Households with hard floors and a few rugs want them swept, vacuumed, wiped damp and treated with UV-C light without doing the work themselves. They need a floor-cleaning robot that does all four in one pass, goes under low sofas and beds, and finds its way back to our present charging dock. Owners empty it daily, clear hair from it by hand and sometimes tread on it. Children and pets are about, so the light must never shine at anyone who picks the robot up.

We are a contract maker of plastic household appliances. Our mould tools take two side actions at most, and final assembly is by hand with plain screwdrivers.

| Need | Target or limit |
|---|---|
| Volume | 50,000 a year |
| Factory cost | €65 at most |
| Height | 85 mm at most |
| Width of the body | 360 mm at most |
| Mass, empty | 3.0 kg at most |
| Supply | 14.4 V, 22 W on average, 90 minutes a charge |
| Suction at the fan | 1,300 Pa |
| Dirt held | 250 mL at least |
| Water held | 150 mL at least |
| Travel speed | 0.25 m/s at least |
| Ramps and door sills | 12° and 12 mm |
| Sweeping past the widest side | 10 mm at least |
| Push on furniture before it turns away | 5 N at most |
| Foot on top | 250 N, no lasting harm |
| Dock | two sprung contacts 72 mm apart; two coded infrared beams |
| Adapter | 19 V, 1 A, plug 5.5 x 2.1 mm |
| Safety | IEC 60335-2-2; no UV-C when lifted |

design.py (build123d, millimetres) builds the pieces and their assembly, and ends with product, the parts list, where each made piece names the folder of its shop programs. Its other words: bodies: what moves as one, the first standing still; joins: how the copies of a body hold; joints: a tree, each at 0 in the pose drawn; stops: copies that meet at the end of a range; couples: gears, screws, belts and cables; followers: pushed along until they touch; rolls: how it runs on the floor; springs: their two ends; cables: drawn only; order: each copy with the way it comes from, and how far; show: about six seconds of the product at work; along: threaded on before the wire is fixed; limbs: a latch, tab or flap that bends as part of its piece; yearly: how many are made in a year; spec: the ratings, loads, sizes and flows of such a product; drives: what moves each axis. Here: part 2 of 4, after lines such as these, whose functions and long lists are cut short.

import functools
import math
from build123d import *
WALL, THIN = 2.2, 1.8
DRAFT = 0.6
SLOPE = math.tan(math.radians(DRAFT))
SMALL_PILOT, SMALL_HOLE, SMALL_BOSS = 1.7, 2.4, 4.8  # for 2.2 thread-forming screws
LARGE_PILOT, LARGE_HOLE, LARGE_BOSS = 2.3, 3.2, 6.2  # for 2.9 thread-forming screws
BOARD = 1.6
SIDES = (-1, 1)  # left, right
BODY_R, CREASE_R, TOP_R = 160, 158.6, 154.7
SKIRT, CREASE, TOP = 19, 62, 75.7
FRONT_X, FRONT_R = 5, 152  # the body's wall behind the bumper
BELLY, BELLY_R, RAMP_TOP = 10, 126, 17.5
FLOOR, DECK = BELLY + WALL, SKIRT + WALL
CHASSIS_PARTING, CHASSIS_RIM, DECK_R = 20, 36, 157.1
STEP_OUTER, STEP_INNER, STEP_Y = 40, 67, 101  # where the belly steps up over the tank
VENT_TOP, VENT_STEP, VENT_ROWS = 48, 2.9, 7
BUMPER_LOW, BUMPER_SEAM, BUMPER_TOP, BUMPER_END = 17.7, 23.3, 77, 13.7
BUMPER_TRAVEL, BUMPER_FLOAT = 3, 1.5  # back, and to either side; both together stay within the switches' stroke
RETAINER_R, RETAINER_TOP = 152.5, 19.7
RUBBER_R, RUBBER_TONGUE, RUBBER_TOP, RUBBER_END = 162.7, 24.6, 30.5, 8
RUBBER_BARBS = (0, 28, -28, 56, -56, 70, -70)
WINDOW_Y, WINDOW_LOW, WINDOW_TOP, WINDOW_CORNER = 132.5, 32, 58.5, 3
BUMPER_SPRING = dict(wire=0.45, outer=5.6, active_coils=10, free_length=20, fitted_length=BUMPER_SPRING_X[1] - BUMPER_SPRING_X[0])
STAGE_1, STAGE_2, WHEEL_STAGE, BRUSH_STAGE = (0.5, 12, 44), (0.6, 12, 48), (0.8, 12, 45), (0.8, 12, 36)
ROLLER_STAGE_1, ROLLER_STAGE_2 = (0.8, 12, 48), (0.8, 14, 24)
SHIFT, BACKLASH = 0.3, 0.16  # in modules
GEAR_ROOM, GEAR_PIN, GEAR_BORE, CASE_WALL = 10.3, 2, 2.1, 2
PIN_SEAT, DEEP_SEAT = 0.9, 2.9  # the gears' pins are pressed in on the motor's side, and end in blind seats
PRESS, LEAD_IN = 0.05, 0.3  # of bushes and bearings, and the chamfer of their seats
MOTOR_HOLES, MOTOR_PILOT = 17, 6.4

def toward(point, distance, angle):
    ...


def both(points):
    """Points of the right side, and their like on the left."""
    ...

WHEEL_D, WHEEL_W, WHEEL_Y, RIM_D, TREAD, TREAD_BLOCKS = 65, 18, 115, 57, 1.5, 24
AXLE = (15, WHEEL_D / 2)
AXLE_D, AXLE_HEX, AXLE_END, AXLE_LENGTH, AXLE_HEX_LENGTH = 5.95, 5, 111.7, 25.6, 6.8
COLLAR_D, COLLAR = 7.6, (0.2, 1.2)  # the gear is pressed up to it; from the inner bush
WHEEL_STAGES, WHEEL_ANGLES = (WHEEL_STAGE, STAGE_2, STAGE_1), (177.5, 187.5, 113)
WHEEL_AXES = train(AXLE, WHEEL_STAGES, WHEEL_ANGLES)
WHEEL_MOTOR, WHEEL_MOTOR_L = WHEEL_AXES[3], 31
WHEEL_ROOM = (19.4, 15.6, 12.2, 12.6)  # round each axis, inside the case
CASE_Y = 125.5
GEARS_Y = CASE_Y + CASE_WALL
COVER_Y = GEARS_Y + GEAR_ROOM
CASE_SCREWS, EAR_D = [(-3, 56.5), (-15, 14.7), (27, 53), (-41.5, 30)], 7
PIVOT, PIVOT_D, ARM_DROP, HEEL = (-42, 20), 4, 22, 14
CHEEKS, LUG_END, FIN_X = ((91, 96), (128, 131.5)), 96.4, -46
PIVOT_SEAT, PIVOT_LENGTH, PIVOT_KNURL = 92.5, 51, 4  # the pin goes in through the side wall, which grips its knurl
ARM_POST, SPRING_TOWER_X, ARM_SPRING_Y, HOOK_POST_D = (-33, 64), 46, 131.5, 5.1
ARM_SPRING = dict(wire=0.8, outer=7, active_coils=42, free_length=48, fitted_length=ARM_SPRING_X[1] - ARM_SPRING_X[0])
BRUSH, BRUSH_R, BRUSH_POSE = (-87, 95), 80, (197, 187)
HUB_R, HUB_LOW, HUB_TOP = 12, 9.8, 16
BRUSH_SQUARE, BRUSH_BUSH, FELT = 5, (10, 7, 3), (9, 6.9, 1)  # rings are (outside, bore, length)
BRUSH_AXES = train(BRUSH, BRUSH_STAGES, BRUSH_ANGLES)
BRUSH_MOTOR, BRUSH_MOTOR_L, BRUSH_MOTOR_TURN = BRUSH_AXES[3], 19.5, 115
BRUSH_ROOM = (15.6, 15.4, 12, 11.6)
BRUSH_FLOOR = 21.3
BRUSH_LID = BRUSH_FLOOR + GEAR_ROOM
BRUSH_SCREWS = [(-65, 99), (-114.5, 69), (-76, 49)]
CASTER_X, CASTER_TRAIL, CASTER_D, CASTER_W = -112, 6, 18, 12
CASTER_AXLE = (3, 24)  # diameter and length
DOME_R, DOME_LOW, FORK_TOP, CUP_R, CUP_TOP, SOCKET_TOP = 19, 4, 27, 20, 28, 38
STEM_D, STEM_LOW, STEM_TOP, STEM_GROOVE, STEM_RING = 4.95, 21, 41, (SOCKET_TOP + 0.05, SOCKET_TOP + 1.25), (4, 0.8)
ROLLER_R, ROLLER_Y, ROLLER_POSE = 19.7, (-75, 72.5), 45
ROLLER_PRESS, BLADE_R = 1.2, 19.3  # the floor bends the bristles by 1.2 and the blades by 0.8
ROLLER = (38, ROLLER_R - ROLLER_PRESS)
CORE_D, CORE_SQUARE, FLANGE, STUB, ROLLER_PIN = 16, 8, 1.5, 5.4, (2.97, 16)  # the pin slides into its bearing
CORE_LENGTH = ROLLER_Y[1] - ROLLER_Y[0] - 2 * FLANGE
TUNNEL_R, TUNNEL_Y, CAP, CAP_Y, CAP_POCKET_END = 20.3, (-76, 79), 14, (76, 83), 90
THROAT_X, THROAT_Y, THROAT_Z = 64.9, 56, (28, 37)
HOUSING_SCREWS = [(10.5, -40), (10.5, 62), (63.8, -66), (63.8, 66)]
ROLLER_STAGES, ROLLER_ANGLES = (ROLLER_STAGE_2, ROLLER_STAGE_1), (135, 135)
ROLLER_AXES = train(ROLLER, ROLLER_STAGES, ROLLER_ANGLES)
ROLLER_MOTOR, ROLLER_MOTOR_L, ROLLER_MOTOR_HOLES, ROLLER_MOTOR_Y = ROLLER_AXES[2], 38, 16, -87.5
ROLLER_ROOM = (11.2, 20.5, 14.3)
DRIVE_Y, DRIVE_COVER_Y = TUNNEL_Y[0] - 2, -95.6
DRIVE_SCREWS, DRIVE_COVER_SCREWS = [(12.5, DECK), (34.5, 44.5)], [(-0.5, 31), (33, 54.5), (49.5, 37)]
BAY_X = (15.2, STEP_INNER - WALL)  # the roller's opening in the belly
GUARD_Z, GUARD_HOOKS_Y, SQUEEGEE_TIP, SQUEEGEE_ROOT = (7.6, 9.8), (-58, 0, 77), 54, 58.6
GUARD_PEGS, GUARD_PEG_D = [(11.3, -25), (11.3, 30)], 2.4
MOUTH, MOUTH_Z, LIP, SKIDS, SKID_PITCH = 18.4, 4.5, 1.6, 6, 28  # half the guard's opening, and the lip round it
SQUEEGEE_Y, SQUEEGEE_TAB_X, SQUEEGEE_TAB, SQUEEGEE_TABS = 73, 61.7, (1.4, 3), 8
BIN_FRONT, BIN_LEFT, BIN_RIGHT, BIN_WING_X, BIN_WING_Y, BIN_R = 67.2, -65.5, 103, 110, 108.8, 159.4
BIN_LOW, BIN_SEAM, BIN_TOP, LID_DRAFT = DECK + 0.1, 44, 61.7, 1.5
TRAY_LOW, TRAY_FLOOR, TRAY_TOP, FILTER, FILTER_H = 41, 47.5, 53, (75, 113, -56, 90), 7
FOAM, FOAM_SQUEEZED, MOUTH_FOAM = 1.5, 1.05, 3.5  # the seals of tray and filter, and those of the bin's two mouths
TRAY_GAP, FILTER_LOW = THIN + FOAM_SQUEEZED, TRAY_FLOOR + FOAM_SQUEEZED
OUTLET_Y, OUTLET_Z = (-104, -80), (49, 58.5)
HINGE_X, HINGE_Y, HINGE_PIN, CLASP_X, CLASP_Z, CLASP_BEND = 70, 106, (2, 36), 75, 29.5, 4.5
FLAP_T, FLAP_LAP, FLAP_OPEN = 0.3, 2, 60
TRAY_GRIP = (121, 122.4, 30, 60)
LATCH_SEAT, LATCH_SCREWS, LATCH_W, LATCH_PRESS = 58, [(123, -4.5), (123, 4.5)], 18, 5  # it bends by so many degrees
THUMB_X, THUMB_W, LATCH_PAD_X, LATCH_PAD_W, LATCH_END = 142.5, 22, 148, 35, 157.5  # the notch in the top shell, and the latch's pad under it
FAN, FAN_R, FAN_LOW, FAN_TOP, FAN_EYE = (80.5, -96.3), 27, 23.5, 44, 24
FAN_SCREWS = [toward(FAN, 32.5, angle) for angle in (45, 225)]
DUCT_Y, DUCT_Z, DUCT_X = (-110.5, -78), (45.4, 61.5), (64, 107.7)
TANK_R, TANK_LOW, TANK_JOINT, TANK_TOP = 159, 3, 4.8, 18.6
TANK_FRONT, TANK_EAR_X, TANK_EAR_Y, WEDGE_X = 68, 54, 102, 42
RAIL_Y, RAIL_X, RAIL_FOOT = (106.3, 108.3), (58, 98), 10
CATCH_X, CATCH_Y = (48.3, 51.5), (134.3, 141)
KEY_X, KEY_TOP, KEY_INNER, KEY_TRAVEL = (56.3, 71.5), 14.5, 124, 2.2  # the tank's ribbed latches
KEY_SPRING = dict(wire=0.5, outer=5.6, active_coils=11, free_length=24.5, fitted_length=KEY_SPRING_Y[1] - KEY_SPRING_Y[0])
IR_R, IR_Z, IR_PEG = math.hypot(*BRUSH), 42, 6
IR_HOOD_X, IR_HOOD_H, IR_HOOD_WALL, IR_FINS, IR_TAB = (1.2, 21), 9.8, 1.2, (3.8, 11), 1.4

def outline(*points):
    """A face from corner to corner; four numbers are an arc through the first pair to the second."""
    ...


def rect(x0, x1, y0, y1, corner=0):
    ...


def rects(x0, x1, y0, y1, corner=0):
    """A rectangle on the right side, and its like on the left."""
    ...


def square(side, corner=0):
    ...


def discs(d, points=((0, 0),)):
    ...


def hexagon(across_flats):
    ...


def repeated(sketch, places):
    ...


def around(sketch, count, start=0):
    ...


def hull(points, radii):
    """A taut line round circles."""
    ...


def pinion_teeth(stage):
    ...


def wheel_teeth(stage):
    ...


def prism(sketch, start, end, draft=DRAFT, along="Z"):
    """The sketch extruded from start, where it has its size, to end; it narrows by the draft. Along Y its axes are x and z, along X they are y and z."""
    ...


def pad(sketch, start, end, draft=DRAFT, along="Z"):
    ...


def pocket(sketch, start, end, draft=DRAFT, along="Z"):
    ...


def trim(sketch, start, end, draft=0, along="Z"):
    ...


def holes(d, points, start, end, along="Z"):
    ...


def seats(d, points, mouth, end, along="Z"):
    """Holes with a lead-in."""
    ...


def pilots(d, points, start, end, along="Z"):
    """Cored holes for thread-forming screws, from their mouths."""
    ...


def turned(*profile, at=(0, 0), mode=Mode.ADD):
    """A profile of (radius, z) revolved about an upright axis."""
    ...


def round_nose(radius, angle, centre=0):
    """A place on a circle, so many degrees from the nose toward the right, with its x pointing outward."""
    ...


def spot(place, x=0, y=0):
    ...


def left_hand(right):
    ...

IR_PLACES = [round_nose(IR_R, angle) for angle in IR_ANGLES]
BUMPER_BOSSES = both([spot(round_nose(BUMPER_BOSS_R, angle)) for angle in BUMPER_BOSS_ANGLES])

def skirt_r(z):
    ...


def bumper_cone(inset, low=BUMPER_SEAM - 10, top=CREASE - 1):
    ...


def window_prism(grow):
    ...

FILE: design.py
def make_retaining_strip():
    with BuildPart() as strip:
        turned((RETAINER_R, BUMPER_LOW), (BODY_R - 0.6, BUMPER_LOW), (BODY_R - 0.06, BUMPER_LOW + 0.6), (BODY_R, BUMPER_SEAM), (BODY_R - 1.9, BUMPER_SEAM), (BODY_R - 2, RETAINER_TOP), (RETAINER_R, RETAINER_TOP))
        trim(rect(-200, BUMPER_END + 0.2, -200, 200), BUMPER_SEAM, 0, DRAFT)
        reach = FRONT_R + BUMPER_FLOAT
        pocket(discs(2 * FRONT_R, both([(FRONT_X, BUMPER_FLOAT)])) + rect(FRONT_X, 50, -reach, reach), 0, 50, 0)
        holes(SMALL_HOLE, BUMPER_BOSSES, BUMPER_LOW, RETAINER_TOP)
        holes(4.5, BUMPER_BOSSES, BUMPER_LOW, BUMPER_LOW + 0.9)
    return strip.part


def make_rubber_strip():
    """Its tongue lies in the bumper's seam, and barbs hook behind the retaining strip."""
    inner = BODY_R - 2
    with BuildPart() as rubber:
        turned((inner, BUMPER_SEAM), (RUBBER_R, BUMPER_SEAM), (RUBBER_R - 0.08, RUBBER_TOP - 0.4), (RUBBER_R - 0.5, RUBBER_TOP), (BODY_R + 0.05, RUBBER_TOP), (BODY_R - 0.02, RUBBER_TONGUE), (inner, RUBBER_TONGUE))
        trim(rect(-200, RUBBER_END, -200, 200), BUMPER_SEAM, 50, DRAFT)
        places = [round_nose(inner, angle) for angle in RUBBER_BARBS]
        pad(repeated(rect(-1.4, 0.5, -4, 4), places), BUMPER_SEAM, RUBBER_TONGUE, 0)
        pad(repeated(rect(-1.4, -0.05, -4, 4), places), BUMPER_SEAM, BUMPER_SEAM - 1.6, 0)
    return rubber.part


def make_ir_window():
    """The pane stands just under the bumper's face; its flange is bonded behind the wall."""
    with BuildPart() as window:
        gate = prism(rect(-170, -150, -5, 5), WINDOW_TOP, WINDOW_TOP + 1.6, 0)
        add((bumper_cone(WALL) - bumper_cone(WALL + 1.5)) & (window_prism(1.5) + gate))
        add((bumper_cone(0.3) - bumper_cone(WALL + 0.5)) & window_prism(-0.1))
        add(bumper_cone(WALL - 0.1) & window_prism(-1.9), mode=Mode.SUBTRACT)
    return window.part


# ================================================================ gears; z = 0 is the case's face on the motor's side
def cored(root_r, hub_d, start, end):
    """The ring between a wheel's hub and rim."""
    pocket(discs(2 * root_r - 3.6) - discs(hub_d), start, end, 0)


def root_r(stage):
    return stage[0] * (stage[2] / 2 - 1.25 - SHIFT)


def tip_room(stage, axis):
    """Where a cover's lip is left out, so that a wheel's end thrust goes through its hub."""
    return discs(stage[0] * (stage[2] + 2 - 2 * SHIFT) + 6, [axis])


def make_motor_pinion(stage=STAGE_1, bore=2, width=4.4):
    with BuildPart() as pinion:
        pad(pinion_teeth(stage), 0, width, 0)
        holes(bore - 0.01, [(0, 0)], 0, width)
    return pinion.part


def make_first_gear():
    with BuildPart() as gear:
        pad(wheel_teeth(STAGE_1), 2, 5, 0)
        cored(root_r(STAGE_1), 7.6, 2, 3.2)
        pad(pinion_teeth(STAGE_2), 5, GEAR_ROOM - 0.4, 0)
        seats(GEAR_BORE, [(0, 0)], 2, GEAR_ROOM)
    return gear.part


def make_second_gear():
    with BuildPart() as gear:
        pad(wheel_teeth(STAGE_2), 6, 9.5, 0)
        cored(root_r(STAGE_2), 6, 9.5, 8)
        pad(discs(5), 9, GEAR_ROOM - 0.4, 0)
        pad(pinion_teeth(WHEEL_STAGE), 0.4, 6, 0)
        seats(GEAR_BORE, [(0, 0)], 0.4, GEAR_ROOM)
    return gear.part


def make_axle_gear():
    with BuildPart() as gear:
        pad(wheel_teeth(WHEEL_STAGE), 0.6, 5.4, 0)
        for face, web in ((0.6, 1.9), (5.4, 4.1)):
            cored(root_r(WHEEL_STAGE), 11, face, web)
        pad(discs(9), 1, 5.9, 0)
        holes(COLLAR_D + 0.3, [(0, 0)], 0, COLLAR[1])
        seats(AXLE_D - 0.05, [(0, 0)], COLLAR[1], 6)
    return gear.part


def make_brush_gear():
    """Gear and shaft in one, at its height in the robot; its top runs on the lid's spigot."""
    top = BRUSH_LID - 0.6
    with BuildPart() as gear:
        pad(wheel_teeth(BRUSH_STAGE), top - 4.8, top, 0)
        cored(root_r(BRUSH_STAGE), 8, top, top - 2.6)
        pad(discs(7.5), top - 1, top + 0.3, 0)
        pad(discs(8.3), top - 4, BRUSH_FLOOR + 0.1)
        pad(discs(BRUSH_BUSH[1] - 0.1), BRUSH_FLOOR + 0.2, HUB_TOP + 1.2, 0)
        pad(square(BRUSH_SQUARE, 0.6), HUB_TOP + 1.2, HUB_LOW + 3.2)
        holes(4.2, [(0, 0)], top + 1, top - 5)
        pocket(discs(4.1), top - 5, HUB_TOP + 4.6)
        holes(SMALL_PILOT, [(0, 0)], HUB_LOW, HUB_TOP + 3.4)
    return gear.part


# ================================================================ wheel module, drawn for the right side
def wheel_case_shape(grow):
    return hull(WHEEL_AXES, [r + grow for r in WHEEL_ROOM])


def motor_screws(centre, pitch, angle):
    return [toward(centre, pitch / 2, angle + turn) for turn in (0, 180)]


WHEEL_MOTOR_TURN = WHEEL_ANGLES[2] - 90


@functools.cache
def make_right_wheel_case():
    """Gear case and suspension arm. The fin works the lift switch and stops the arm while the top shell is off; the heel meets the lower stop."""
    x, z = PIVOT
    lug = discs(8, [PIVOT]) + rect(FIN_X, FIN_X + 2.8, z, z + 13) + hull([PIVOT, (x + HEEL, z)], [2.7, 2])
    with BuildPart() as case:
        plate = wheel_case_shape(THIN + 0.2) + discs(EAR_D, CASE_SCREWS) + hull([PIVOT, WHEEL_AXES[2], WHEEL_MOTOR], [3.4, 5, 14.5]) + hull([ARM_POST, WHEEL_MOTOR], [4, 11])
        pad(plate, CASE_Y, GEARS_Y, 0, "Y")
        pad(lug, GEARS_Y, LUG_END, along="Y")
        pad(wheel_case_shape(THIN), GEARS_Y, COVER_Y, along="Y")
        for at in CASE_SCREWS:
            axis = min(WHEEL_AXES, key=lambda axis: math.dist(at, axis))
            pad(hull([at, axis], [2.6, 2.6]), GEARS_Y, COVER_Y - 2, along="Y")
        pocket(wheel_case_shape(0), COVER_Y, GEARS_Y, along="Y")
        pocket(discs(7.3, CASE_SCREWS), COVER_Y, COVER_Y - 2, along="Y")
        pilots(SMALL_PILOT, CASE_SCREWS, COVER_Y - 2, GEARS_Y + 0.5, "Y")
        holes(PIVOT_D + 0.1, [PIVOT], LUG_END, GEARS_Y, "Y")
        pad(discs(HOOK_POST_D, [ARM_POST]), GEARS_Y, ARM_SPRING_Y + 4, along="Y")
        pilots(SMALL_PILOT, [ARM_POST], ARM_SPRING_Y + 4, GEARS_Y, "Y")
        # the axle's bush reaches into the dished wheel
        pad(discs(13.2, [AXLE]), CASE_Y, GEARS_Y - 8.6, along="Y")
        pocket(discs(9.6, [AXLE]), GEARS_Y, GEARS_Y - 2, 3, "Y")
        holes(9 - PRESS, [AXLE], GEARS_Y, GEARS_Y - 6, "Y")
        pocket(discs(6.8, [AXLE]), GEARS_Y - 6, GEARS_Y - 9, 3, "Y")
        pad(discs(4.6, [WHEEL_AXES[2]]), GEARS_Y, GEARS_Y + 1.8, 0, "Y")
        pad(discs(4.6, [WHEEL_AXES[1]]), GEARS_Y, GEARS_Y + 0.2, 0, "Y")
        pad(discs(5, [WHEEL_AXES[1]]), CASE_Y, GEARS_Y - DEEP_SEAT - 1.1, 0, "Y")
        for at, boss, seat in zip(WHEEL_AXES[1:], (0.2, 1.8), (DEEP_SEAT, PIN_SEAT)):
            seats(GEAR_PIN - 0.01, [at], GEARS_Y + boss, GEARS_Y - seat, "Y")
        holes(MOTOR_PILOT + 0.1, [WHEEL_MOTOR], CASE_Y, GEARS_Y, "Y")
        holes(2.8, motor_screws(WHEEL_MOTOR, MOTOR_HOLES, WHEEL_MOTOR_TURN), CASE_Y, GEARS_Y, "Y")
    return case.part


@functools.cache
def make_right_wheel_cover():
    outer = COVER_Y + CASE_WALL
    with BuildPart() as cover:
        pad(wheel_case_shape(THIN) + discs(EAR_D, CASE_SCREWS), COVER_Y, outer, 0, "Y")
        pad(wheel_case_shape(-0.1) - wheel_case_shape(-1.3) - tip_room(STAGE_2, WHEEL_AXES[1]), COVER_Y, COVER_Y - 0.7, 0, "Y")
        pad(discs(EAR_D, CASE_SCREWS), COVER_Y, COVER_Y - 2, 0, "Y")
        holes(4.6, CASE_SCREWS, outer, COVER_Y - 0.2, "Y")
        holes(SMALL_HOLE, CASE_SCREWS, outer, COVER_Y - 2, "Y")
        pad(discs(13, [AXLE]), COVER_Y, COVER_Y - 4, along="Y")
        seats(9 - PRESS, [AXLE], COVER_Y - 4, COVER_Y, "Y")
        pad(discs(4.6, WHEEL_AXES[1:3]), COVER_Y, COVER_Y - 0.2, 0, "Y")
        seats(GEAR_PIN + 0.15, WHEEL_AXES[1:3], COVER_Y - 0.2, COVER_Y + PIN_SEAT, "Y")
    return cover.part


def make_left_wheel_case():
    return left_hand(make_right_wheel_case())


def make_left_wheel_cover():
    return left_hand(make_right_wheel_cover())


def wheel_rim():
    """The hub's outside: a rim with a notched rib that keys the tyre."""
    r, half = RIM_D / 2, WHEEL_W / 2
    with BuildPart() as rim:
        turned((0, -half), (r - 0.12, -half), (r, 0), (r - 0.12, half), (0, half))
        pad(around(rect(r - 1, r + 1, -3, 3), 12), -1, 1, 0)
    return rim.part


def make_wheel_hub():
    """z points outward, from the wheel's middle."""
    half, seat, inner = WHEEL_W / 2, AXLE_END - WHEEL_Y, RIM_D - 4
    with BuildPart() as hub:
        add(wheel_rim())
        pocket(discs(inner), half, seat)
        pocket(discs(inner), -half, seat - WALL)
        pad(around(rect(3, inner / 2 + 0.5, -0.7, 0.7), 6), seat, seat + 4)
        pad(discs(10.5), seat, seat + AXLE_HEX_LENGTH)
        pocket(hexagon(AXLE_HEX + 0.1), seat, half, -0.5)
        pocket(hexagon(AXLE_HEX + 1.2), seat + AXLE_HEX_LENGTH, seat + AXLE_HEX_LENGTH - 0.6, 45)
        holes(3.3, [(0, 0)], -half, half)
    return hub.part


def make_tyre():
    r, half = WHEEL_D / 2, WHEEL_W / 2
    with BuildPart() as tyre:
        turned((0, -half), (r - 1, -half), (r - 0.1, 1 - half), (r, -1), (r, 1), (r - 0.1, half - 1), (r - 1, half), (0, half))
        for way in SIDES:
            pocket(around(rect(r - TREAD, r + 2, -1.4, 1.4), TREAD_BLOCKS, (1 + way) * 90 / TREAD_BLOCKS), way, way * half, -DRAFT)
        add(wheel_rim(), mode=Mode.SUBTRACT)
    return tyre.part


def axle_profile():
    r, (low, high) = AXLE_D / 2, [GEARS_Y - AXLE_END + z for z in COLLAR]
    return [(0, 0), (r, 0), (r, low), (COLLAR_D / 2, low), (COLLAR_D / 2, high), (r, high), (r, AXLE_LENGTH - 0.4), (r - 0.4, AXLE_LENGTH), (0, AXLE_LENGTH)]


def make_axle():
    """z = 0 is the tapped end, in the wheel."""
    with BuildPart() as axle:
        turned(*axle_profile())
        pocket(discs(8) - hexagon(AXLE_HEX), 0, AXLE_HEX_LENGTH, 0)
        holes(3, [(0, 0)], 0, 6.5)
        turned((0, 6), (1.25, 6), (1.25, 8.5), (0, 9.25), mode=Mode.SUBTRACT)
    return axle.part


def pivot_pin_profile():
    r, knurl = PIVOT_D / 2 - 0.025, PIVOT_LENGTH - PIVOT_KNURL
    return [(0, 0), (r - 0.6, 0), (r, 0.8), (r, knurl), (r + 0.05, knurl + 0.3), (r + 0.05, PIVOT_LENGTH), (0, PIVOT_LENGTH)]


def make_pivot_pin():
    """z = 0 is its point; the outer end is knurled."""
    with BuildPart() as pin:
        turned(*pivot_pin_profile())
    return pin.part


def pin_profile(d, length):
    r, lead = d / 2, d / 10
    return [(0, 0), (r - lead, 0), (r, lead), (r, length - lead), (r - lead, length), (0, length)]


def make_pin(d, length):
    with BuildPart() as pin:
        turned(*pin_profile(d, length))
    return pin.part


def make_caster_axle():
    """Knurled at one end, as are the next two."""
    return make_pin(*CASTER_AXLE)


def make_roller_pin():
    return make_pin(*ROLLER_PIN)


def make_hinge_pin():
    return make_pin(*HINGE_PIN)


def make_spring(sizes):
    with BuildPart() as spring:
        pad(discs(sizes["outer"]) - discs(sizes["outer"] - 2 * sizes["wire"]), 0, sizes["fitted_length"], 0)
    return spring.part


def make_arm_spring():
    return make_spring(ARM_SPRING)


def make_bumper_spring():
    return make_spring(BUMPER_SPRING)


def make_latch_spring():
    return make_spring(KEY_SPRING)


# ================================================================ side brush drive, drawn for the right side
def brush_case_shape(grow):
    return hull(BRUSH_AXES, [r + grow for r in BRUSH_ROOM])


def brush_flange():
    ears = [hull([at, axis], [3.4, 6]) for at, axis in zip(BRUSH_SCREWS, BRUSH_AXES)]
    return brush_case_shape(THIN) + ears


@functools.cache
def make_right_brush_case():
    low = BRUSH_FLOOR - THIN
    with BuildPart() as case:
        pad(brush_flange(), BRUSH_LID - THIN, BRUSH_LID, 0)
        pad(brush_case_shape(1.5), BRUSH_LID - THIN, low, 1)
        pocket(brush_case_shape(0), BRUSH_LID, BRUSH_FLOOR, 1)
        pad(discs(14.4, [BRUSH]), low, HUB_TOP + 1.3, 0)
        seats(BRUSH_BUSH[0] - PRESS, [BRUSH], BRUSH_FLOOR, BRUSH_FLOOR - BRUSH_BUSH[2])
        holes(FELT[0] - 0.2, [BRUSH], BRUSH_FLOOR, HUB_TOP)
        pad(discs(4.6, BRUSH_AXES[1:3]), BRUSH_FLOOR, BRUSH_FLOOR + 0.2, 0)
        seats(GEAR_PIN + 0.15, BRUSH_AXES[1:3], BRUSH_FLOOR + 0.2, BRUSH_FLOOR - PIN_SEAT + 0.05)
        holes(LARGE_HOLE, BRUSH_SCREWS, low, BRUSH_LID)
    return case.part


@functools.cache
def make_right_brush_lid():
    """It carries the motor and the outer infrared board."""
    top, post = BRUSH_LID + CASE_WALL, IR_PLACES[-1]
    with BuildPart() as lid:
        pad(brush_flange(), BRUSH_LID, top, 0)
        pad(brush_case_shape(-0.1) - brush_case_shape(-1.3) - tip_room(BRUSH_STAGE, BRUSH) - discs(7, motor_screws(BRUSH_MOTOR, MOTOR_HOLES, BRUSH_MOTOR_TURN)), BRUSH_LID, BRUSH_LID - 0.45, 0)
        pad(discs(4, [BRUSH]), BRUSH_LID, BRUSH_LID - 4.5, 0)
        pad(discs(4.6, [BRUSH_AXES[2]]), BRUSH_LID, BRUSH_LID - 1.8, 0)
        pad(discs(4.6, [BRUSH_AXES[1]]), BRUSH_LID, BRUSH_LID - 0.2, 0)
        pad(discs(5.2, [BRUSH]) + repeated(rect(-1, 1, -IR_PEG - 1.2, IR_PEG + 1.2), [post]), IR_Z, top, -DRAFT)
        pad(discs(1.8, [spot(post, 0, IR_PEG), spot(post, 0, -IR_PEG)]), IR_Z, IR_Z + BOARD + IR_TAB, 0)
        pilots(SMALL_PILOT, [BRUSH], IR_Z, BRUSH_LID)
        pad(discs(5, [BRUSH_AXES[1]]), top, BRUSH_LID + DEEP_SEAT + 1.1, 0)
        for at, boss, seat in zip(BRUSH_AXES[1:], (0.2, 1.8), (DEEP_SEAT, PIN_SEAT)):
            seats(GEAR_PIN - 0.03, [at], BRUSH_LID - boss, BRUSH_LID + seat)
        holes(MOTOR_PILOT + 0.1, [BRUSH_MOTOR], BRUSH_LID - 1, top)
        holes(2.8, motor_screws(BRUSH_MOTOR, MOTOR_HOLES, BRUSH_MOTOR_TURN), BRUSH_LID - 1, top)
        holes(LARGE_HOLE, BRUSH_SCREWS, BRUSH_LID, top)
    return lid.part


def make_left_brush_case():
    return left_hand(make_right_brush_case())


def make_left_brush_lid():
    return left_hand(make_right_brush_lid())


ARM_W = 5.6
TUFT_LINE = [(16.5, 11.2), (22, 7), (34, 2.9), (50, 1.1), (BRUSH_R, 0.7)]  # (radius, z) along a tuft's middle


@functools.cache
def make_brush_hub():
    floor = HUB_LOW + 1.5
    with BuildPart() as hub:
        turned((0, HUB_LOW), (HUB_R - 3, HUB_LOW), (HUB_R - 0.9, HUB_LOW + 1, HUB_R - 0.1, HUB_LOW + 3.2), (HUB_R, HUB_TOP), (HUB_R - 1.5, HUB_TOP), (HUB_R - 1.7, HUB_LOW + 3), (HUB_R - 3.2, floor), (5.1, floor), (5, HUB_TOP + 1.1), (0, HUB_TOP + 1.1))
        pocket(around(rect(6, HUB_R + 1, -ARM_W / 2, ARM_W / 2), 3), floor, HUB_TOP + 0.5, -DRAFT)
        pocket(square(BRUSH_SQUARE + 0.05, 0.5), HUB_LOW + 3.2, HUB_TOP + 2, -DRAFT)
        holes(SMALL_HOLE, [(0, 0)], HUB_LOW, HUB_TOP)
        holes(4.8, [(0, 0)], HUB_LOW, HUB_LOW + 1.9)
    return hub.part


@functools.cache
def make_tuft():
    a, b, c, d, e = TUFT_LINE
    up, down = (lambda p, t: (p[0] + t * 0.2, p[1] + t / 2)), (lambda p, t: (p[0] - t * 0.2, p[1] - t / 2))
    with BuildPart() as tuft:
        pad(outline(up(a, 2.2), up(b, 2.2), (*up(c, 2), *up(d, 1.6)), (e[0], e[1] + 0.7), (e[0], 0), down(d, 1.6), (*down(c, 2), *down(b, 2.2)), down(a, 2.2)), -8, 8, 0, "Y")
        gaps = [outline((d[0] - 4, k * 0.95), (e[0] + 1, k * 2.2 - 0.35), (e[0] + 1, k * 2.2 + 0.35)) for k in (-2, -1, 0, 1, 2)]
        trim(outline((10, -1.4), (b[0] + 4, -1.4), (e[0] - 0.3, -6), (e[0], 0, e[0] - 0.3, 6), (b[0] + 4, 1.4), (10, 1.4)) - gaps, -1, 20)
    return tuft.part


def make_brush_arms():
    """Moulded into the hub and over the roots of the three tufts."""
    floor, top, (x, z) = HUB_LOW + 1.5, HUB_TOP - 0.2, TUFT_LINE[1]
    arm = prism(outline((6, floor), (13.2, floor), (x - 1.6, z - 1.9), (x + 1.2, z + 1.7), (15.5, top - 0.8), (12.5, top), (6, top)), -ARM_W / 2, ARM_W / 2, 0, "Y")[0]
    with BuildPart() as arms:
        turned((4, floor), (HUB_R - 3, floor), (HUB_R - 1, HUB_LOW + 3.2), (HUB_R - 1, top), (4, top))
        with PolarLocations(0, 3):
            add(arm)
            add(make_tuft(), mode=Mode.SUBTRACT)
        add(make_brush_hub(), mode=Mode.SUBTRACT)
    return arms.part

# ================================================================ caster, about its swivel axis
def make_caster_fork():
    r, half, x = CASTER_D / 2, CASTER_W / 2 + 0.4, CASTER_TRAIL
    well = lambda more: rect(x - r - 0.8 - more, x + r + 0.8 + more, -half - more, half + more, 2 + more)
    with BuildPart() as fork:
        turned((0, DOME_LOW), (9.5, DOME_LOW), (14.8, 7.2, DOME_R - 0.1, 11.5), (DOME_R, 17), (0, 17))
        dome = fork.part
        turned((0, DOME_LOW + THIN), (9, DOME_LOW + THIN), (13.7, 8.6, DOME_R - 1.9, 12.2), (DOME_R - 1.8, 17), (0, 17), mode=Mode.SUBTRACT)
        add([solid & dome for solid in prism(well(1.9) + rect(x - 3, x + 3, -13.5, 13.5), DOME_LOW, 13)])
        add(prism(well(1.8), 12.9, CASTER_D + 2.6)[0] & prism(discs(2 * DOME_R - 0.4), 12, 30)[0])
        pad(discs(9.6), CASTER_D + 2, FORK_TOP)
        pocket(well(0.15), DOME_LOW - 0.1, CASTER_D + 0.8)
        holes(STEM_D - 0.05, [(0, 0)], FORK_TOP, STEM_LOW)
        holes(CASTER_AXLE[0] - 0.07, [(x, r)], -DOME_R, DOME_R, "Y")
    return fork.part


def make_caster_roller():
    r, half = CASTER_D / 2, CASTER_W / 2
    with BuildPart() as roller:
        turned((1.6, -half), (r - 1.6, -half), (r, 0, r - 1.6, half), (1.6, half))
        for way in SIDES:
            pocket(discs(CASTER_D - 5.6) - discs(6.6), way * half, way, 1)
    return roller.part


def make_caster_stem():
    """Knurled where it is pressed into the fork. An O-ring in the groove springs out over the socket, so that a hand pulls the caster out for cleaning."""
    r, groove, (low, high) = STEM_D / 2, STEM_RING[0] / 2, STEM_GROOVE
    with BuildPart() as stem:
        turned((0, STEM_LOW), (r - 0.4, STEM_LOW), (r, STEM_LOW + 0.5), (r, low), (groove, low), (groove, high), (r, high), (r, STEM_TOP - 0.5), (r - 0.4, STEM_TOP), (0, STEM_TOP))
    return stem.part


# ================================================================ roller module
def tunnel(inset):
    """The arch over the roller, seen from the side."""
    x, r = ROLLER[0], TUNNEL_R + 2 - inset
    foot, low = (r + 0.15, BELLY - 1) if inset else (r - 0.15, BELLY)
    return outline((x - foot, low), (x + foot, low), (x + r, DECK), (x, DECK + r, x - r, DECK))


def tunnel_solid(inset):
    y0, y1 = TUNNEL_Y[0] - 2 + inset, TUNNEL_Y[1] + 2 - inset
    with BuildPart() as body:
        pad(tunnel(inset), y0 - 1, y1 + 1, 0, "Y")
        end = [(y0 - 0.35, 0), (y1 + 0.35, 0), (y1 - 0.2, 50), (y0 + 0.2, 50)] if inset else [(y0, 0), (y1 - 0.25, 0), (y1, DECK), (y1 - 0.3, 50), (y0, 50)]
        trim(outline(*end), 0, 80, along="X")
    return body.part


def throat():
    return prism(rect(-THROAT_Y, THROAT_Y, *THROAT_Z, 2), THROAT_X, ROLLER[0] + 2, along="X")[0]


def cap_pocket():
    x = ROLLER[0]
    return prism(rect(x - CAP / 2 - 0.1, x + CAP / 2 + 0.1, TUNNEL_Y[1] - 2, CAP_POCKET_END), ROLLER[1] + CAP / 2 + 0.1, BELLY - 1, -DRAFT)[0]


@functools.cache
def make_roller_housing():
    x = ROLLER[0]
    with BuildPart() as housing:
        add(tunnel_solid(0))
        pad(rect(x + 4, THROAT_X + 1, -THROAT_Y - 3, THROAT_Y + 3), THROAT_Z[0] - 2.5, THROAT_Z[1] + 3)
        pocket(rect(THROAT_X, 80, -80, 80), 0, 60, 0)
        pad(rect(x + 10, x + TUNNEL_R + 2.1, -THROAT_Y - 2.9, THROAT_Y + 2.9), THROAT_Z[0] - 2, DECK, 1)
        cap = rect(x - CAP / 2 - 2.2, x + CAP / 2 + 2.2, TUNNEL_Y[1] + 1, CAP_POCKET_END + 2.1)
        pad(cap, DECK, ROLLER[1] + CAP / 2 + 2)
        pad(cap, DECK, BELLY)
        for at in HOUSING_SCREWS:
            pad(hull([at, (x + math.copysign(TUNNEL_R - 3, at[0] - x), at[1])], [3, 5]), DECK, DECK + 2, 0)
        (ax, az), (bx, bz) = DRIVE_SCREWS
        pad(discs(LARGE_BOSS, DRIVE_SCREWS) + rect(ax, ax + 4.5, az - 3.1, az + 3.1) + rect(bx - 3.1, bx + 3.1, bz - 3.5, bz), DRIVE_Y, DRIVE_Y + 10, 0, "Y")
        add([tunnel_solid(2), throat(), cap_pocket()], mode=Mode.SUBTRACT)
        pocket(hull([ROLLER, (x, 0)], [6.5, 6.8]), DRIVE_Y, TUNNEL_Y[0] + 1, 0, "Y")
        pilots(LARGE_PILOT, DRIVE_SCREWS, DRIVE_Y, DRIVE_Y + 8.5, "Y")
        holes(LARGE_HOLE, HOUSING_SCREWS, DECK, DECK + 2)
    return housing.part


def drive_shape(grow):
    return hull(ROLLER_AXES, [r + grow for r in ROLLER_ROOM])


def drive_ears():
    return [hull([at, ROLLER_AXES[1]], [2.6, 2.6]) for at in DRIVE_COVER_SCREWS]


ROLLER_MOTOR_TURN = ROLLER_ANGLES[1] - 90


@functools.cache
def make_roller_gear_case():
    """The motor sits in a well, so that its pinion reaches the outer gear."""
    floor, motor, idler = DRIVE_Y - CASE_WALL, [ROLLER_MOTOR], [ROLLER_AXES[1]]
    with BuildPart() as case:
        pad(drive_shape(THIN + 0.1) + drive_ears(), DRIVE_Y, DRIVE_COVER_Y, 0.7, "Y")
        pocket(drive_shape(0), DRIVE_COVER_Y, floor, along="Y")
        pad(discs(31.6, motor), floor, ROLLER_MOTOR_Y - 2, along="Y")
        pocket(discs(28.4, motor), DRIVE_Y, ROLLER_MOTOR_Y, along="Y")
        holes(10.1, motor, ROLLER_MOTOR_Y, DRIVE_COVER_Y, "Y")
        holes(2.8, motor_screws(ROLLER_MOTOR, ROLLER_MOTOR_HOLES, ROLLER_MOTOR_TURN), ROLLER_MOTOR_Y, DRIVE_COVER_Y, "Y")
        pad(discs(23, [ROLLER]) + hull([ROLLER, *idler], [3.5, 3.5]), floor, floor - 5, along="Y")
        holes(19 - PRESS, [ROLLER], floor, floor - 5, "Y")  # 6800 bearing
        pocket(discs(19 - PRESS, [ROLLER]), floor - 3, floor - 5, -6, "Y")
        pocket(discs(16.6, [ROLLER]), floor, DRIVE_Y, 3, "Y")
        seats(2.96, idler, floor - 5, DRIVE_Y - 1, "Y")
        holes(LARGE_HOLE, DRIVE_SCREWS, DRIVE_Y, floor, "Y")
        pilots(SMALL_PILOT, DRIVE_COVER_SCREWS, DRIVE_COVER_Y, DRIVE_COVER_Y + 9, "Y")
    return case.part


def make_roller_gear_cover():
    outer, idler = DRIVE_COVER_Y - CASE_WALL, [ROLLER_AXES[1]]
    with BuildPart() as cover:
        pad(drive_shape(THIN - 0.1) + drive_ears(), DRIVE_COVER_Y, outer, 0, "Y")
        pad(drive_shape(-0.1) - drive_shape(-1.3) - tip_room(ROLLER_STAGE_1, *idler), DRIVE_COVER_Y, DRIVE_COVER_Y + 0.5, 0, "Y")
        pad(discs(5.4, idler), DRIVE_COVER_Y, DRIVE_COVER_Y + 0.5, 0, "Y")
        pad(discs(6, idler), outer, outer - 0.5, 0, "Y")
        seats(3.05, idler, DRIVE_COVER_Y + 0.5, outer + 0.5, "Y")
        holes(SMALL_HOLE, DRIVE_COVER_SCREWS, DRIVE_COVER_Y, outer, "Y")
    return cover.part


def make_roller_idler():
    """z = 0 is the top of the bearing's boss."""
    with BuildPart() as gear:
        pad(wheel_teeth(ROLLER_STAGE_1), 6, 9.9, 0)
        cored(root_r(ROLLER_STAGE_1), 9.6, 9.9, 8)
        pad(pinion_teeth(ROLLER_STAGE_2), 0.2, 6, 0)
        seats(3.15, [(0, 0)], 0.2, 11)
    return gear.part


def make_roller_gear():
    """Its hub is pressed into the bearing, and its square socket takes the roller's stub."""
    end = DRIVE_Y - CASE_WALL - 5 - ROLLER_Y[0] + 0.5
    with BuildPart() as gear:
        pad(wheel_teeth(ROLLER_STAGE_2), 0.5, 5.5, 0)
        pad(discs(12.4), 0.5, 0, 20)
        pad(discs(10.05), 0, -4, 0)
        pad(discs(10.05), -4, end, 2)
        pocket(square(STUB + 0.3, 0.5), end, end + 7)
        pocket(discs(11.5), 5.5, 2.5, 0)
        pocket(discs(5.5), 2.5, end + 8.6)
    return gear.part


def core_slot():
    r = CORE_D / 2
    return outline((r - 2.4, -1.9), (r - 1.1, -1.9), (r - 1.1, -0.9), (r + 1, -0.9), (r + 1, 0.9), (r - 1.1, 0.9), (r - 1.1, 1.9), (r - 2.4, 1.9))


def core_section():
    return discs(CORE_D) - square(CORE_SQUARE) - around(core_slot(), 4)


def blade_section(tip=BLADE_R):
    r = CORE_D / 2
    return outline((r - 2.3, -1.8), (r - 1.2, -1.8), (r - 1.2, -0.8), (r + 0.5, -0.8), (tip, -0.4), (tip, 0.4), (r + 0.5, 0.8), (r - 1.2, 0.8), (r - 1.2, 1.8), (r - 2.3, 1.8))


def make_roller_core():
    with BuildPart() as core:
        pad(core_section(), 0, CORE_LENGTH, 0)
    return core.part


def make_roller_blade():
    with BuildPart() as blade:
        pad(blade_section(), 0.1, CORE_LENGTH - 0.1, 0)
    return blade.part


def make_bristle_strip():
    """Tufts on a T-shaped back, set in a V that gathers dirt to the middle."""
    count, root = 29, CORE_D / 2 + 1.4
    with BuildPart() as strip:
        pad(blade_section(root + 0.6), 0.1, CORE_LENGTH - 0.1, 0)
        tufts = []
        for k in range(count):
            lean = math.radians(64 * abs(2 * k / (count - 1) - 1) - 32)
            reach = math.sqrt(ROLLER_R**2 - (root * math.sin(lean)) ** 2) - root * math.cos(lean)
            tufts.append(Solid.make_cone(0.7, 1.7, reach - 0.8 * abs(lean), Plane((root, 0, 3 + k * (CORE_LENGTH - 6) / (count - 1)), z_dir=(math.cos(lean), math.sin(lean), 0))))
        add(tufts)
    return strip.part


def roller_end():
    """A flange that keeps hair out, with a plug for the core on its +z side."""
    turned((0, 0), (0, -FLANGE), (13, -FLANGE), (13, 0))
    pad(square(CORE_SQUARE + 0.08, 0.6), 0, 3, 0)
    pad(square(CORE_SQUARE + 0.08, 0.6), 3, 10)


def make_roller_drive_end():
    with BuildPart() as end:
        roller_end()
        pad(square(STUB, 0.6), -FLANGE, -FLANGE - 6)
        pocket(discs(4.6), 10, -0.2)
        pocket(discs(2.4), -0.2, -FLANGE - 4.4)
    return end.part


def make_roller_idle_end():
    with BuildPart() as end:
        roller_end()
        pad(discs(6), -FLANGE, ROLLER_Y[1] - CAP_Y[0] - FLANGE + 0.5, 0)
        holes(ROLLER_PIN[0] - 0.07, [(0, 0)], -10, 10)
    return end.part


def make_end_cap():
    """z = 0 faces the roller. It holds a 683 bearing."""
    deep = CAP_Y[1] - CAP_Y[0]
    with BuildPart() as cap:
        pad(square(CAP, 2.5), 0, deep)
        seats(7 - PRESS, [(0, 0)], 0, 3)
        pocket(discs(5.6), 3, deep - 1.5, 0)
        pocket(square(CAP - 2.6, 1.3) - discs(8.2), deep, 4)
    return cap.part


SQUEEGEE_TAB_Y = [(SQUEEGEE_Y - 1.8) * (2 * k / (SQUEEGEE_TABS - 1) - 1) for k in range(SQUEEGEE_TABS)]


def make_squeegee():
    """Its lip lies on the floor and its back under the guard, through which barbed tabs are pulled."""
    (low, top), x, tab, neck = GUARD_Z, SQUEEGEE_ROOT, SQUEEGEE_TAB_X, SQUEEGEE_TAB[0] / 2
    barb = outline((tab - neck, low), (tab + neck, low), (tab + neck, top), (tab + neck + 0.6, top), (tab + neck + 0.6, top + 0.5), (tab + 0.5, top + 2.2), (tab - 0.5, top + 2.2), (tab - neck - 0.6, top + 0.5), (tab - neck - 0.6, top), (tab - neck, top))
    with BuildPart() as squeegee:
        pad(outline((SQUEEGEE_TIP - 0.4, 0), (SQUEEGEE_TIP + 0.7, 0), (x + 0.3, low - 1.4), (tab + 1.3, low - 1.4), (tab + 1.3, low), (x - 0.6, low)), -SQUEEGEE_Y, SQUEEGEE_Y, 0, "Y")
        for y in SQUEEGEE_TAB_Y:
            pad(barb, y - SQUEEGEE_TAB[1] / 2, y + SQUEEGEE_TAB[1] / 2, 0, "Y")
    return squeegee.part


def guard_hook(face, y):
    """A hook that stands ahead of a face of the chassis and catches on its top; both flanks slope, so that a hand pulls it off."""
    x = face - 0.1
    side = outline((x - 1.7, GUARD_Z[0]), (x - 0.15, GUARD_Z[0]), (x, DECK), (x + 0.85, DECK + 0.75), (x + 0.85, DECK + 1.1), (x - 0.3, DECK + 3), (x - 1.25, DECK + 3))
    return prism(side, y - 5, y + 5, 0, "Y")[0] & prism(rect(x - 3, x + 3, y - 4, y + 4), GUARD_Z[0], DECK + 4)[0]


GUARD_FACES = (BAY_X[0] - 1.9, BAY_X[1] + 0.1)


def guard_windows():
    """Under each barb, for the mould's blade."""
    return [prism(rect(face - 0.8, face + 3.4, y - 4.3, y + 4.3), GUARD_Z[0], DECK + 0.9)[0] for face in GUARD_FACES for y in GUARD_HOOKS_Y]


def make_guard():
    """A lip round the mouth stiffens it and keeps the air fast at the floor; skids lift the lip over sills."""
    (low, top), x, (left, right), (neck, tab) = GUARD_Z, ROLLER[0], (ROLLER_Y[0] - 0.7, ROLLER_Y[1] + 1), SQUEEGEE_TAB
    with BuildPart() as guard:
        pad(rect(9, STEP_INNER + 0.6, DRIVE_Y + 0.7, CAP_POCKET_END + 4, 3), low, top, 0)
        chamfer(guard.faces().sort_by(Axis.Z)[0].edges(), 1)
        pad(rect(x - MOUTH - LIP, SQUEEGEE_ROOT, left - LIP, right + LIP, 1) - rect(x - MOUTH, 100, left, right, 1), low + 1, MOUTH_Z)
        skid = outline((10.5, low + 0.2), (10.5, low), (x - MOUTH - LIP, MOUTH_Z), (x - MOUTH - 0.5, MOUTH_Z), (x - MOUTH - 0.5, low + 0.2))
        for k in range(SKIDS):
            y = (k - (SKIDS - 1) / 2) * SKID_PITCH
            pad(skid, y - 0.7, y + 0.7, 0, "Y")
        pocket(rect(x - MOUTH, x + MOUTH, left, right, 1), low, top, 0)
        pocket(repeated(rect(-neck / 2 - 0.05, neck / 2 + 0.05, -tab / 2 - 0.1, tab / 2 + 0.1), [(SQUEEGEE_TAB_X, y) for y in SQUEEGEE_TAB_Y]), low, top, 0)
        add(guard_windows(), mode=Mode.SUBTRACT)
        add([guard_hook(face, y) for face in GUARD_FACES for y in GUARD_HOOKS_Y])
        pad(discs(GUARD_PEG_D, GUARD_PEGS), top, FLOOR + 0.3)
        # the end cap lies on two ribs and against a third
        pad(rect(x - 5, x - 3, CAP_Y[0] + 0.5, CAP_Y[1] + 1) + rect(x + 3, x + 5, CAP_Y[0] + 0.5, CAP_Y[1] + 1), top, ROLLER[1] - CAP / 2 - 0.05, 0)
        pad(rect(x - CAP / 2, x + CAP / 2, CAP_Y[1] + 0.1, CAP_Y[1] + 2.1), top, ROLLER[1] + 2)
    return guard.part


# ================================================================ bin
def bin_plan(inset=0):
    x, wing, left, right = BIN_FRONT + inset, BIN_WING_X + inset, BIN_LEFT + inset, BIN_RIGHT - inset
    r, y = BIN_R - inset, BIN_WING_Y - inset
    rear = lambda y: (math.sqrt(r * r - y * y), y)
    return outline((x, left), (wing, left), (wing, -y), rear(-y), (r, 0, *rear(right)), (x, right))


def bin_outside():
    """On the right, a fin behind the hinge fills the shell's mouth."""
    return bin_plan() + ((discs(2 * BIN_R) - discs(2 * BIN_R - 4)) & rect(100, 200, BIN_RIGHT - 1, BIN_WING_Y))


def filter_plan(inset=0, corner=0):
    x0, x1, y0, y1 = FILTER
    return rect(x0 + inset, x1 - inset, y0 + inset, y1 - inset, corner)


def knuckles(spans, way):
    """Hinge knuckles on the right wall, below the seam (-1) or above it (1)."""
    web = outline((BIN_RIGHT - 1, BIN_SEAM), (HINGE_Y, BIN_SEAM), (HINGE_Y, BIN_SEAM + way * 2.6), (BIN_RIGHT - 1, BIN_SEAM + way * 3.4))
    for x0, x1 in spans:
        pad(discs(5.2, [(HINGE_Y, BIN_SEAM)]) + web, x0, x1, 0, "X")


@functools.cache
def make_bin():
    with BuildPart() as box:
        pad(bin_outside(), BIN_SEAM, BIN_LOW)
        pocket(bin_plan(THIN), BIN_SEAM, BIN_LOW + THIN)
        edge = BIN_R - (BIN_SEAM - BIN_LOW) * SLOPE
        pad((discs(2 * edge) - discs(2 * DECK_R + 0.8)) & rect(100, 200, 0.3 - BIN_WING_Y, BIN_WING_Y - 0.3), BIN_LOW, SKIRT, 0)
        # ledges for the filter tray
        ledges = rects(BIN_FRONT + 1, BIN_FRONT + 5, 60, 61.4) + rect(88, 89.4, BIN_RIGHT - 5, BIN_RIGHT - 1) + rect(100, 101.4, BIN_LEFT + 1, BIN_LEFT + 5)
        pad(ledges + repeated(rect(BIN_R - 5, BIN_R - 1.2, -0.7, 0.7), [Rot(0, 0, angle) for angle in (-36, 0, 36)]), TRAY_LOW, BIN_LOW + 1, -DRAFT)
        pocket(rect(-THROAT_Y, THROAT_Y, *THROAT_Z, 2), BIN_FRONT - 1, BIN_FRONT + 3, 0, "X")
        knuckles([(HINGE_X, 75), (101, 106)], -1)
        seats(HINGE_PIN[0] - 0.01, [(HINGE_Y, BIN_SEAM)], HINGE_X, BIN_WING_X - 2, "X")
        pocket(rect(BIN_WING_X - 1, 130, HINGE_Y - 0.2, 120), BIN_SEAM - 3.2, BIN_SEAM, 0)  # the lid's fin swings through here
        wall = BIN_LEFT + (BIN_SEAM - CLASP_Z) * SLOPE
        pad(outline((wall + 0.5, CLASP_Z), (wall - 0.8, CLASP_Z), (wall - 0.8, CLASP_Z + 0.4), (wall + 0.5, CLASP_Z + 2.8)), CLASP_X - 2.8, CLASP_X + 2.8, 0, "X")
    return box.part


FLAP_PLANE = Plane((BIN_FRONT + THIN, 0, BIN_SEAM), x_dir=(0, 1, 0), z_dir=(1, 0, SLOPE))


def flap_outline():
    return rect(-THROAT_Y - FLAP_LAP, THROAT_Y + FLAP_LAP, THROAT_Z[0] - FLAP_LAP - BIN_SEAM, TRAY_LOW - 0.2 - BIN_SEAM, 1.5)


def make_inlet_flap():
    """It hangs by its top edge inside the inlet. The air lifts it, and it falls shut behind the dirt."""
    with BuildPart() as flap:
        with BuildSketch(FLAP_PLANE):
            add(flap_outline())
        extrude(amount=FLAP_T)
    return flap.part


def latch_recess(grow=0):
    leaf, wide = LATCH_W / 2 + 0.6 + grow, LATCH_PAD_W / 2 + 0.6 + grow
    return rect(LATCH_SCREWS[0][0] - 5.5 - grow, 170, -leaf, leaf) + rect(LATCH_PAD_X - 1.5 - grow, 170, -wide, wide)


def clasp_section():
    """From its root on the lid's wall down to a flared end, which rides over the barb and takes a finger."""
    y, z = BIN_LEFT, CLASP_Z
    return outline((y, BIN_SEAM + 5), (y - 1.2, BIN_SEAM + 5), (y - 1.2, z - 1.8), (y - 2.8, z - 3.7), (y - 2.8, z - 4.2), (y - 1.7, z - 4.2), (y, z - 2.2))


@functools.cache
def make_bin_lid():
    floor = TRAY_TOP - 1.5
    with BuildPart() as lid:
        pad(bin_outside(), BIN_SEAM, BIN_TOP, LID_DRAFT)
        add(prism(bin_plan(THIN), BIN_SEAM, BIN_TOP - THIN, LID_DRAFT)[0] - prism(latch_recess(THIN), floor - THIN, BIN_TOP, -DRAFT), mode=Mode.SUBTRACT)
        pocket(latch_recess(), floor, BIN_TOP, -DRAFT)
        x = LATCH_SCREWS[0][0]
        pad(discs(SMALL_BOSS, LATCH_SCREWS) + rect(x - 1, x + 1, -4, 4) + rect(x + 4, x + 6, -8, 8), LATCH_SEAT, floor, -DRAFT)
        holes(SMALL_PILOT, LATCH_SCREWS, LATCH_SEAT, floor + 0.3)
        # ribs that hold the filter down
        pad(repeated(rect(FILTER[0] - 1, FILTER[1] + 1, -0.7, 0.7), [(0, y) for y in (FILTER[2] + 1, 30, FILTER[3] - 1)]), FILTER_LOW + FILTER_H, BIN_TOP - 1, -DRAFT)
        pocket(rect(*OUTLET_Y, *OUTLET_Z, 2), BIN_WING_X - 1, BIN_WING_X + 2.6, 0, "X")
        knuckles([(75.3, 81), (95, 100.7)], 1)
        holes(2.2, [(HINGE_Y, BIN_SEAM)], BIN_FRONT, BIN_WING_X - 2, "X")
        # the clasp: a loop that springs over the bin's barb
        loop = rect(CLASP_X - 5, CLASP_X + 5, CLASP_Z - 5, BIN_SEAM + 5) - rect(CLASP_X - 3, CLASP_X + 3, CLASP_Z - 0.1, BIN_TOP)
        add(prism(clasp_section(), CLASP_X - 6, CLASP_X + 6, 0, "X")[0] & prism(loop, BIN_LEFT + 1, BIN_LEFT - 4, 0, "Y")[0])
        pad(loop & rect(0, 200, BIN_SEAM, BIN_TOP), BIN_LEFT + 0.5, BIN_LEFT, 0, "Y")
        holes(1, [(BIN_LEFT + 0.5, BIN_SEAM)], CLASP_X - 5.5, CLASP_X + 5.5, "X")  # rounds the legs' roots
    return lid.part


def make_filter_tray():
    """It parts the dirt from the clean air, and its rim lines up the lid."""
    x0, x1, y0, y1 = FILTER
    floor = TRAY_FLOOR - 1.5
    with BuildPart() as tray:
        pad(bin_plan(TRAY_GAP), floor, TRAY_TOP, LID_DRAFT)
        pad(bin_plan(TRAY_GAP), floor, TRAY_LOW)
        pocket(bin_plan(TRAY_GAP + 1.45), TRAY_FLOOR, TRAY_TOP, -DRAFT)
        pocket(bin_plan(TRAY_GAP + 1.3), floor, TRAY_LOW, -DRAFT)
        pocket(latch_recess(THIN + 0.4), TRAY_FLOOR + 1.8, TRAY_TOP, -DRAFT)
        pocket(rect(BIN_WING_X, BIN_WING_X + 4.6, OUTLET_Y[0] - 3, OUTLET_Y[1] + 1), OUTLET_Z[0] - 0.5, TRAY_TOP, -DRAFT)
        pad(filter_plan(-1.5) - filter_plan(-0.2), TRAY_FLOOR, TRAY_FLOOR + 3, 0)
        pad(rects(*TRAY_GRIP), TRAY_FLOOR, BIN_TOP - THIN - 1.4)  # two grips lift it out with its filter
        pitch = (y1 - y0 - 8) / 4
        pocket(repeated(rect(x0 + 5, x1 - 5, y0 + 5, y0 + 3 + pitch, 2), [(0, k * pitch) for k in range(4)]), floor, TRAY_FLOOR, 0)
    return tray.part


def make_tray_seal():
    """Foam tape round the tray's rim, half in the bin and half in the lid."""
    with BuildPart() as seal:
        pad(bin_plan(TRAY_GAP - FOAM) - bin_plan(TRAY_GAP), TRAY_LOW, 2 * BIN_SEAM - TRAY_LOW, 0)
    return seal.part


def make_filter_gasket():
    with BuildPart() as gasket:
        pad(filter_plan(0, 1) - filter_plan(3.2, 1), TRAY_FLOOR, TRAY_FLOOR + FOAM, 0)
    return gasket.part


def make_filter_mesh():
    with BuildPart() as mesh:
        pad(filter_plan(3.4, 1), TRAY_FLOOR, TRAY_FLOOR + 0.4, 0)
    return mesh.part


def make_pleated_filter():
    x0, x1, y0, y1 = FILTER
    low, top, pleats = FILTER_LOW, FILTER_LOW + FILTER_H, 29
    line = [(y0 + 1 + k * (y1 - y0 - 2) / (2 * pleats), low + 0.3 + k % 2 * (FILTER_H - 1.6)) for k in range(2 * pleats + 1)]
    with BuildPart() as pack:
        pad(filter_plan() - filter_plan(2), low, top, 0)
        pad(outline(*line, *[(y, z + 1) for y, z in reversed(line)]), x0 + 1, x1 - 1, 0, "X")
    return pack.part


LATCH_ROOT, LATCH_HOOK = LATCH_SCREWS[0][0] + 6, CREASE_R - WALL - 1.5


def make_bin_latch():
    """A leaf. A thumb in the top shell's notch presses its ribbed pad down, which draws both hooks from behind the band, and pulls the bin out by the lip."""
    x, top, end, lip = LATCH_SCREWS[0][0] - 4, BIN_TOP - 0.1, LATCH_END, THUMB_W / 2 - 1
    with BuildPart() as latch:
        pad(outline((x, LATCH_SEAT), (LATCH_ROOT, LATCH_SEAT), (LATCH_PAD_X, top - 1.6), (LATCH_PAD_X, top), (LATCH_ROOT, LATCH_SEAT + 1.6), (x, LATCH_SEAT + 1.6)), -LATCH_W / 2, LATCH_W / 2, 0, "Y")
        pad(rect(LATCH_PAD_X, end, -LATCH_PAD_W / 2, LATCH_PAD_W / 2), top - 1.6, top, 0)
        pad(rect(end - 1.8, end, -LATCH_PAD_W / 2, LATCH_PAD_W / 2), top - 1.6, 54.6)
        pad(rect(end - 1.8, end, -lip, lip), top, CREASE + 4)
        pad(repeated(rect(-0.6, 0.6, -lip + 2, lip - 2), [(LATCH_PAD_X + 1 + 2.4 * k, 0) for k in range(3)]), top, top + 0.6, 0)
        hook = outline((LATCH_HOOK - 5, top - 0.1), (LATCH_HOOK, top - 0.1), (LATCH_HOOK, CREASE + 1.2), (LATCH_HOOK - 1, CREASE + 1.2))
        for side in SIDES:
            pad(hook, side * (THUMB_W / 2 + 2.6), side * LATCH_PAD_W / 2, 0, "Y")
        holes(SMALL_HOLE, LATCH_SCREWS, LATCH_SEAT, top)
    return latch.part


# ================================================================ air path
def make_throat_gasket():
    """Flat: x runs across the robot, y upward from the floor."""
    with BuildPart() as gasket:
        pad(rect(-THROAT_Y - 3.5, THROAT_Y + 3.5, THROAT_Z[0] - 3.5, THROAT_Z[1] + 3.5, 3) - rect(-THROAT_Y, THROAT_Y, *THROAT_Z, 2), 0, MOUTH_FOAM, 0)
    return gasket.part


def make_duct_gasket():
    with BuildPart() as gasket:
        pad(rect(DUCT_Y[0], DUCT_Y[1] + 1.5, *DUCT_Z, 2) - rect(*OUTLET_Y, OUTLET_Z[0], OUTLET_Z[1] - 0.2, 2), 0, MOUTH_FOAM, 0)
    return gasket.part


def make_ring(outer, bore, high):
    with BuildPart() as ring:
        pad(discs(outer) - discs(bore), 0, high, 0)
    return ring.part


def make_fan_gasket():
    return make_ring(FAN_EYE + 7, FAN_EYE, 2)


def duct_room():
    return prism(rect(DUCT_Y[0] + THIN, DUCT_Y[1] - THIN, DUCT_Z[0] + 1.6, DUCT_Z[1] - 1.6, 1), DUCT_X[1], DUCT_X[0] + 2.2, along="X")[0]


def make_duct():
    low, top = DUCT_Z
    with BuildPart() as duct:
        pad(rect(DUCT_X[0], DUCT_X[1] + 5, *DUCT_Y, 3), low, top)
        for at in FAN_SCREWS:
            pad(hull([at, FAN], [3.6, 8]), low, low + 1.6, 0)
        pad(discs(7, FAN_SCREWS), low, FAN_TOP, 0)
        pocket(rect(DUCT_X[1], 130, -130, -60), low - 2, top, 0)
        add(duct_room(), mode=Mode.SUBTRACT)
        holes(FAN_EYE, [FAN], low, low + 2.4)
        holes(LARGE_HOLE, FAN_SCREWS, FAN_TOP, low + 2)
    return duct.part


def make_blower():
    """The bought blower's casing, with its mouth toward the open vents; the stator stands on its floor."""
    mouth = lambda wall: rect(FAN[0] - 10 + wall, FAN[0] + 18.5 - wall, -150, FAN[1] - 16)
    with BuildPart() as casing:
        pad(discs(2 * FAN_R, [FAN]), FAN_LOW, FAN_TOP, 0)
        pad(hull(FAN_SCREWS, [3.8, 3.8]), FAN_TOP - 2, FAN_TOP, 0)
        reach = discs(2 * skirt_r(VENT_TOP) - 2 * WALL - 1.2)
        pad(mouth(0) & reach, 30.5, FAN_TOP, 0)
        pad(mouth(0) & reach & rect(0, 200, -200, DUCT_Y[0] - 6), FAN_TOP, VENT_TOP + 1, 0)
        holes(2 * FAN_R - 2.6, [FAN], FAN_LOW + 1.3, FAN_TOP - 1.3)
        pocket(mouth(1.2), 31.7, FAN_TOP - 1.3, 0)
        pocket(mouth(1.2) & rect(0, 200, -200, DUCT_Y[0] - 7.2), FAN_TOP - 2, VENT_TOP - 0.2, 0)
        holes(FAN_EYE, [FAN], FAN_TOP - 2, FAN_TOP)
        holes(LARGE_HOLE, FAN_SCREWS, FAN_TOP - 2, FAN_TOP)
        pad(discs(22, [FAN]), FAN_LOW + 1, FAN_LOW + 9.5, 0)
        holes(3.05, [FAN], FAN_LOW + 1.3, FAN_LOW + 10)
    return casing.part


def make_impeller():
    """Backward-curved blades on the outer rotor of the blower's motor."""
    plate, top = FAN_LOW + 10, FAN_TOP - 2
    blade = outline((10, 0), (17, 4.5, 20, 12.5), (19.2, 12.7), (16.3, 5, 9.7, 0.8))
    with BuildPart() as impeller:
        turned((0, FAN_LOW + 1.5), (1.5, FAN_LOW + 1.5), (1.5, plate), (11.5, plate), (11.5, FAN_LOW + 2.5), (13.5, FAN_LOW + 2.5), (13.5, plate), (24, plate), (24, plate + 1), (8, plate + 1), (2, plate + 4.5), (0, plate + 4.5))
        pad(around(blade, 9), plate + 1, top - 0.8, 0)
        pad(discs(48) - discs(FAN_EYE), top - 0.8, top, 0)
    return impeller.part


# ================================================================ water tank
def tank_plan(inset=0, r=TANK_R):
    x, ear, y, r = TANK_FRONT + inset, TANK_EAR_X + inset, TANK_EAR_Y + inset, r - inset
    tip = math.sqrt(r * r - ear * ear)
    return outline((x, -y), (ear, -y), (ear, -tip), (r, 0, ear, tip), (ear, y), (x, y))


WEDGE_Y = (146.5, 148.5)


def tank_notches():
    """Cut up from the open underside: the latches' windows, and the ways of their prongs and of the rails' feet."""
    return [
        *prism(rects(KEY_X[0] - 0.2, KEY_X[1] + 0.2, 139, 160), KEY_TOP + 0.2, TANK_LOW, -DRAFT),
        *prism(rects(TANK_EAR_X - 1, TANK_EAR_X + 2.5, CATCH_Y[0] - 3.6 - KEY_TRAVEL, CATCH_Y[0]), KEY_TOP + 0.2, TANK_LOW, -DRAFT),
        *prism(rects(TANK_EAR_X - 1, TANK_EAR_X + 2.5, RAIL_Y[0] - 0.35, RAIL_Y[1] + 4.3), TANK_TOP - THIN, TANK_LOW, -DRAFT),
    ]
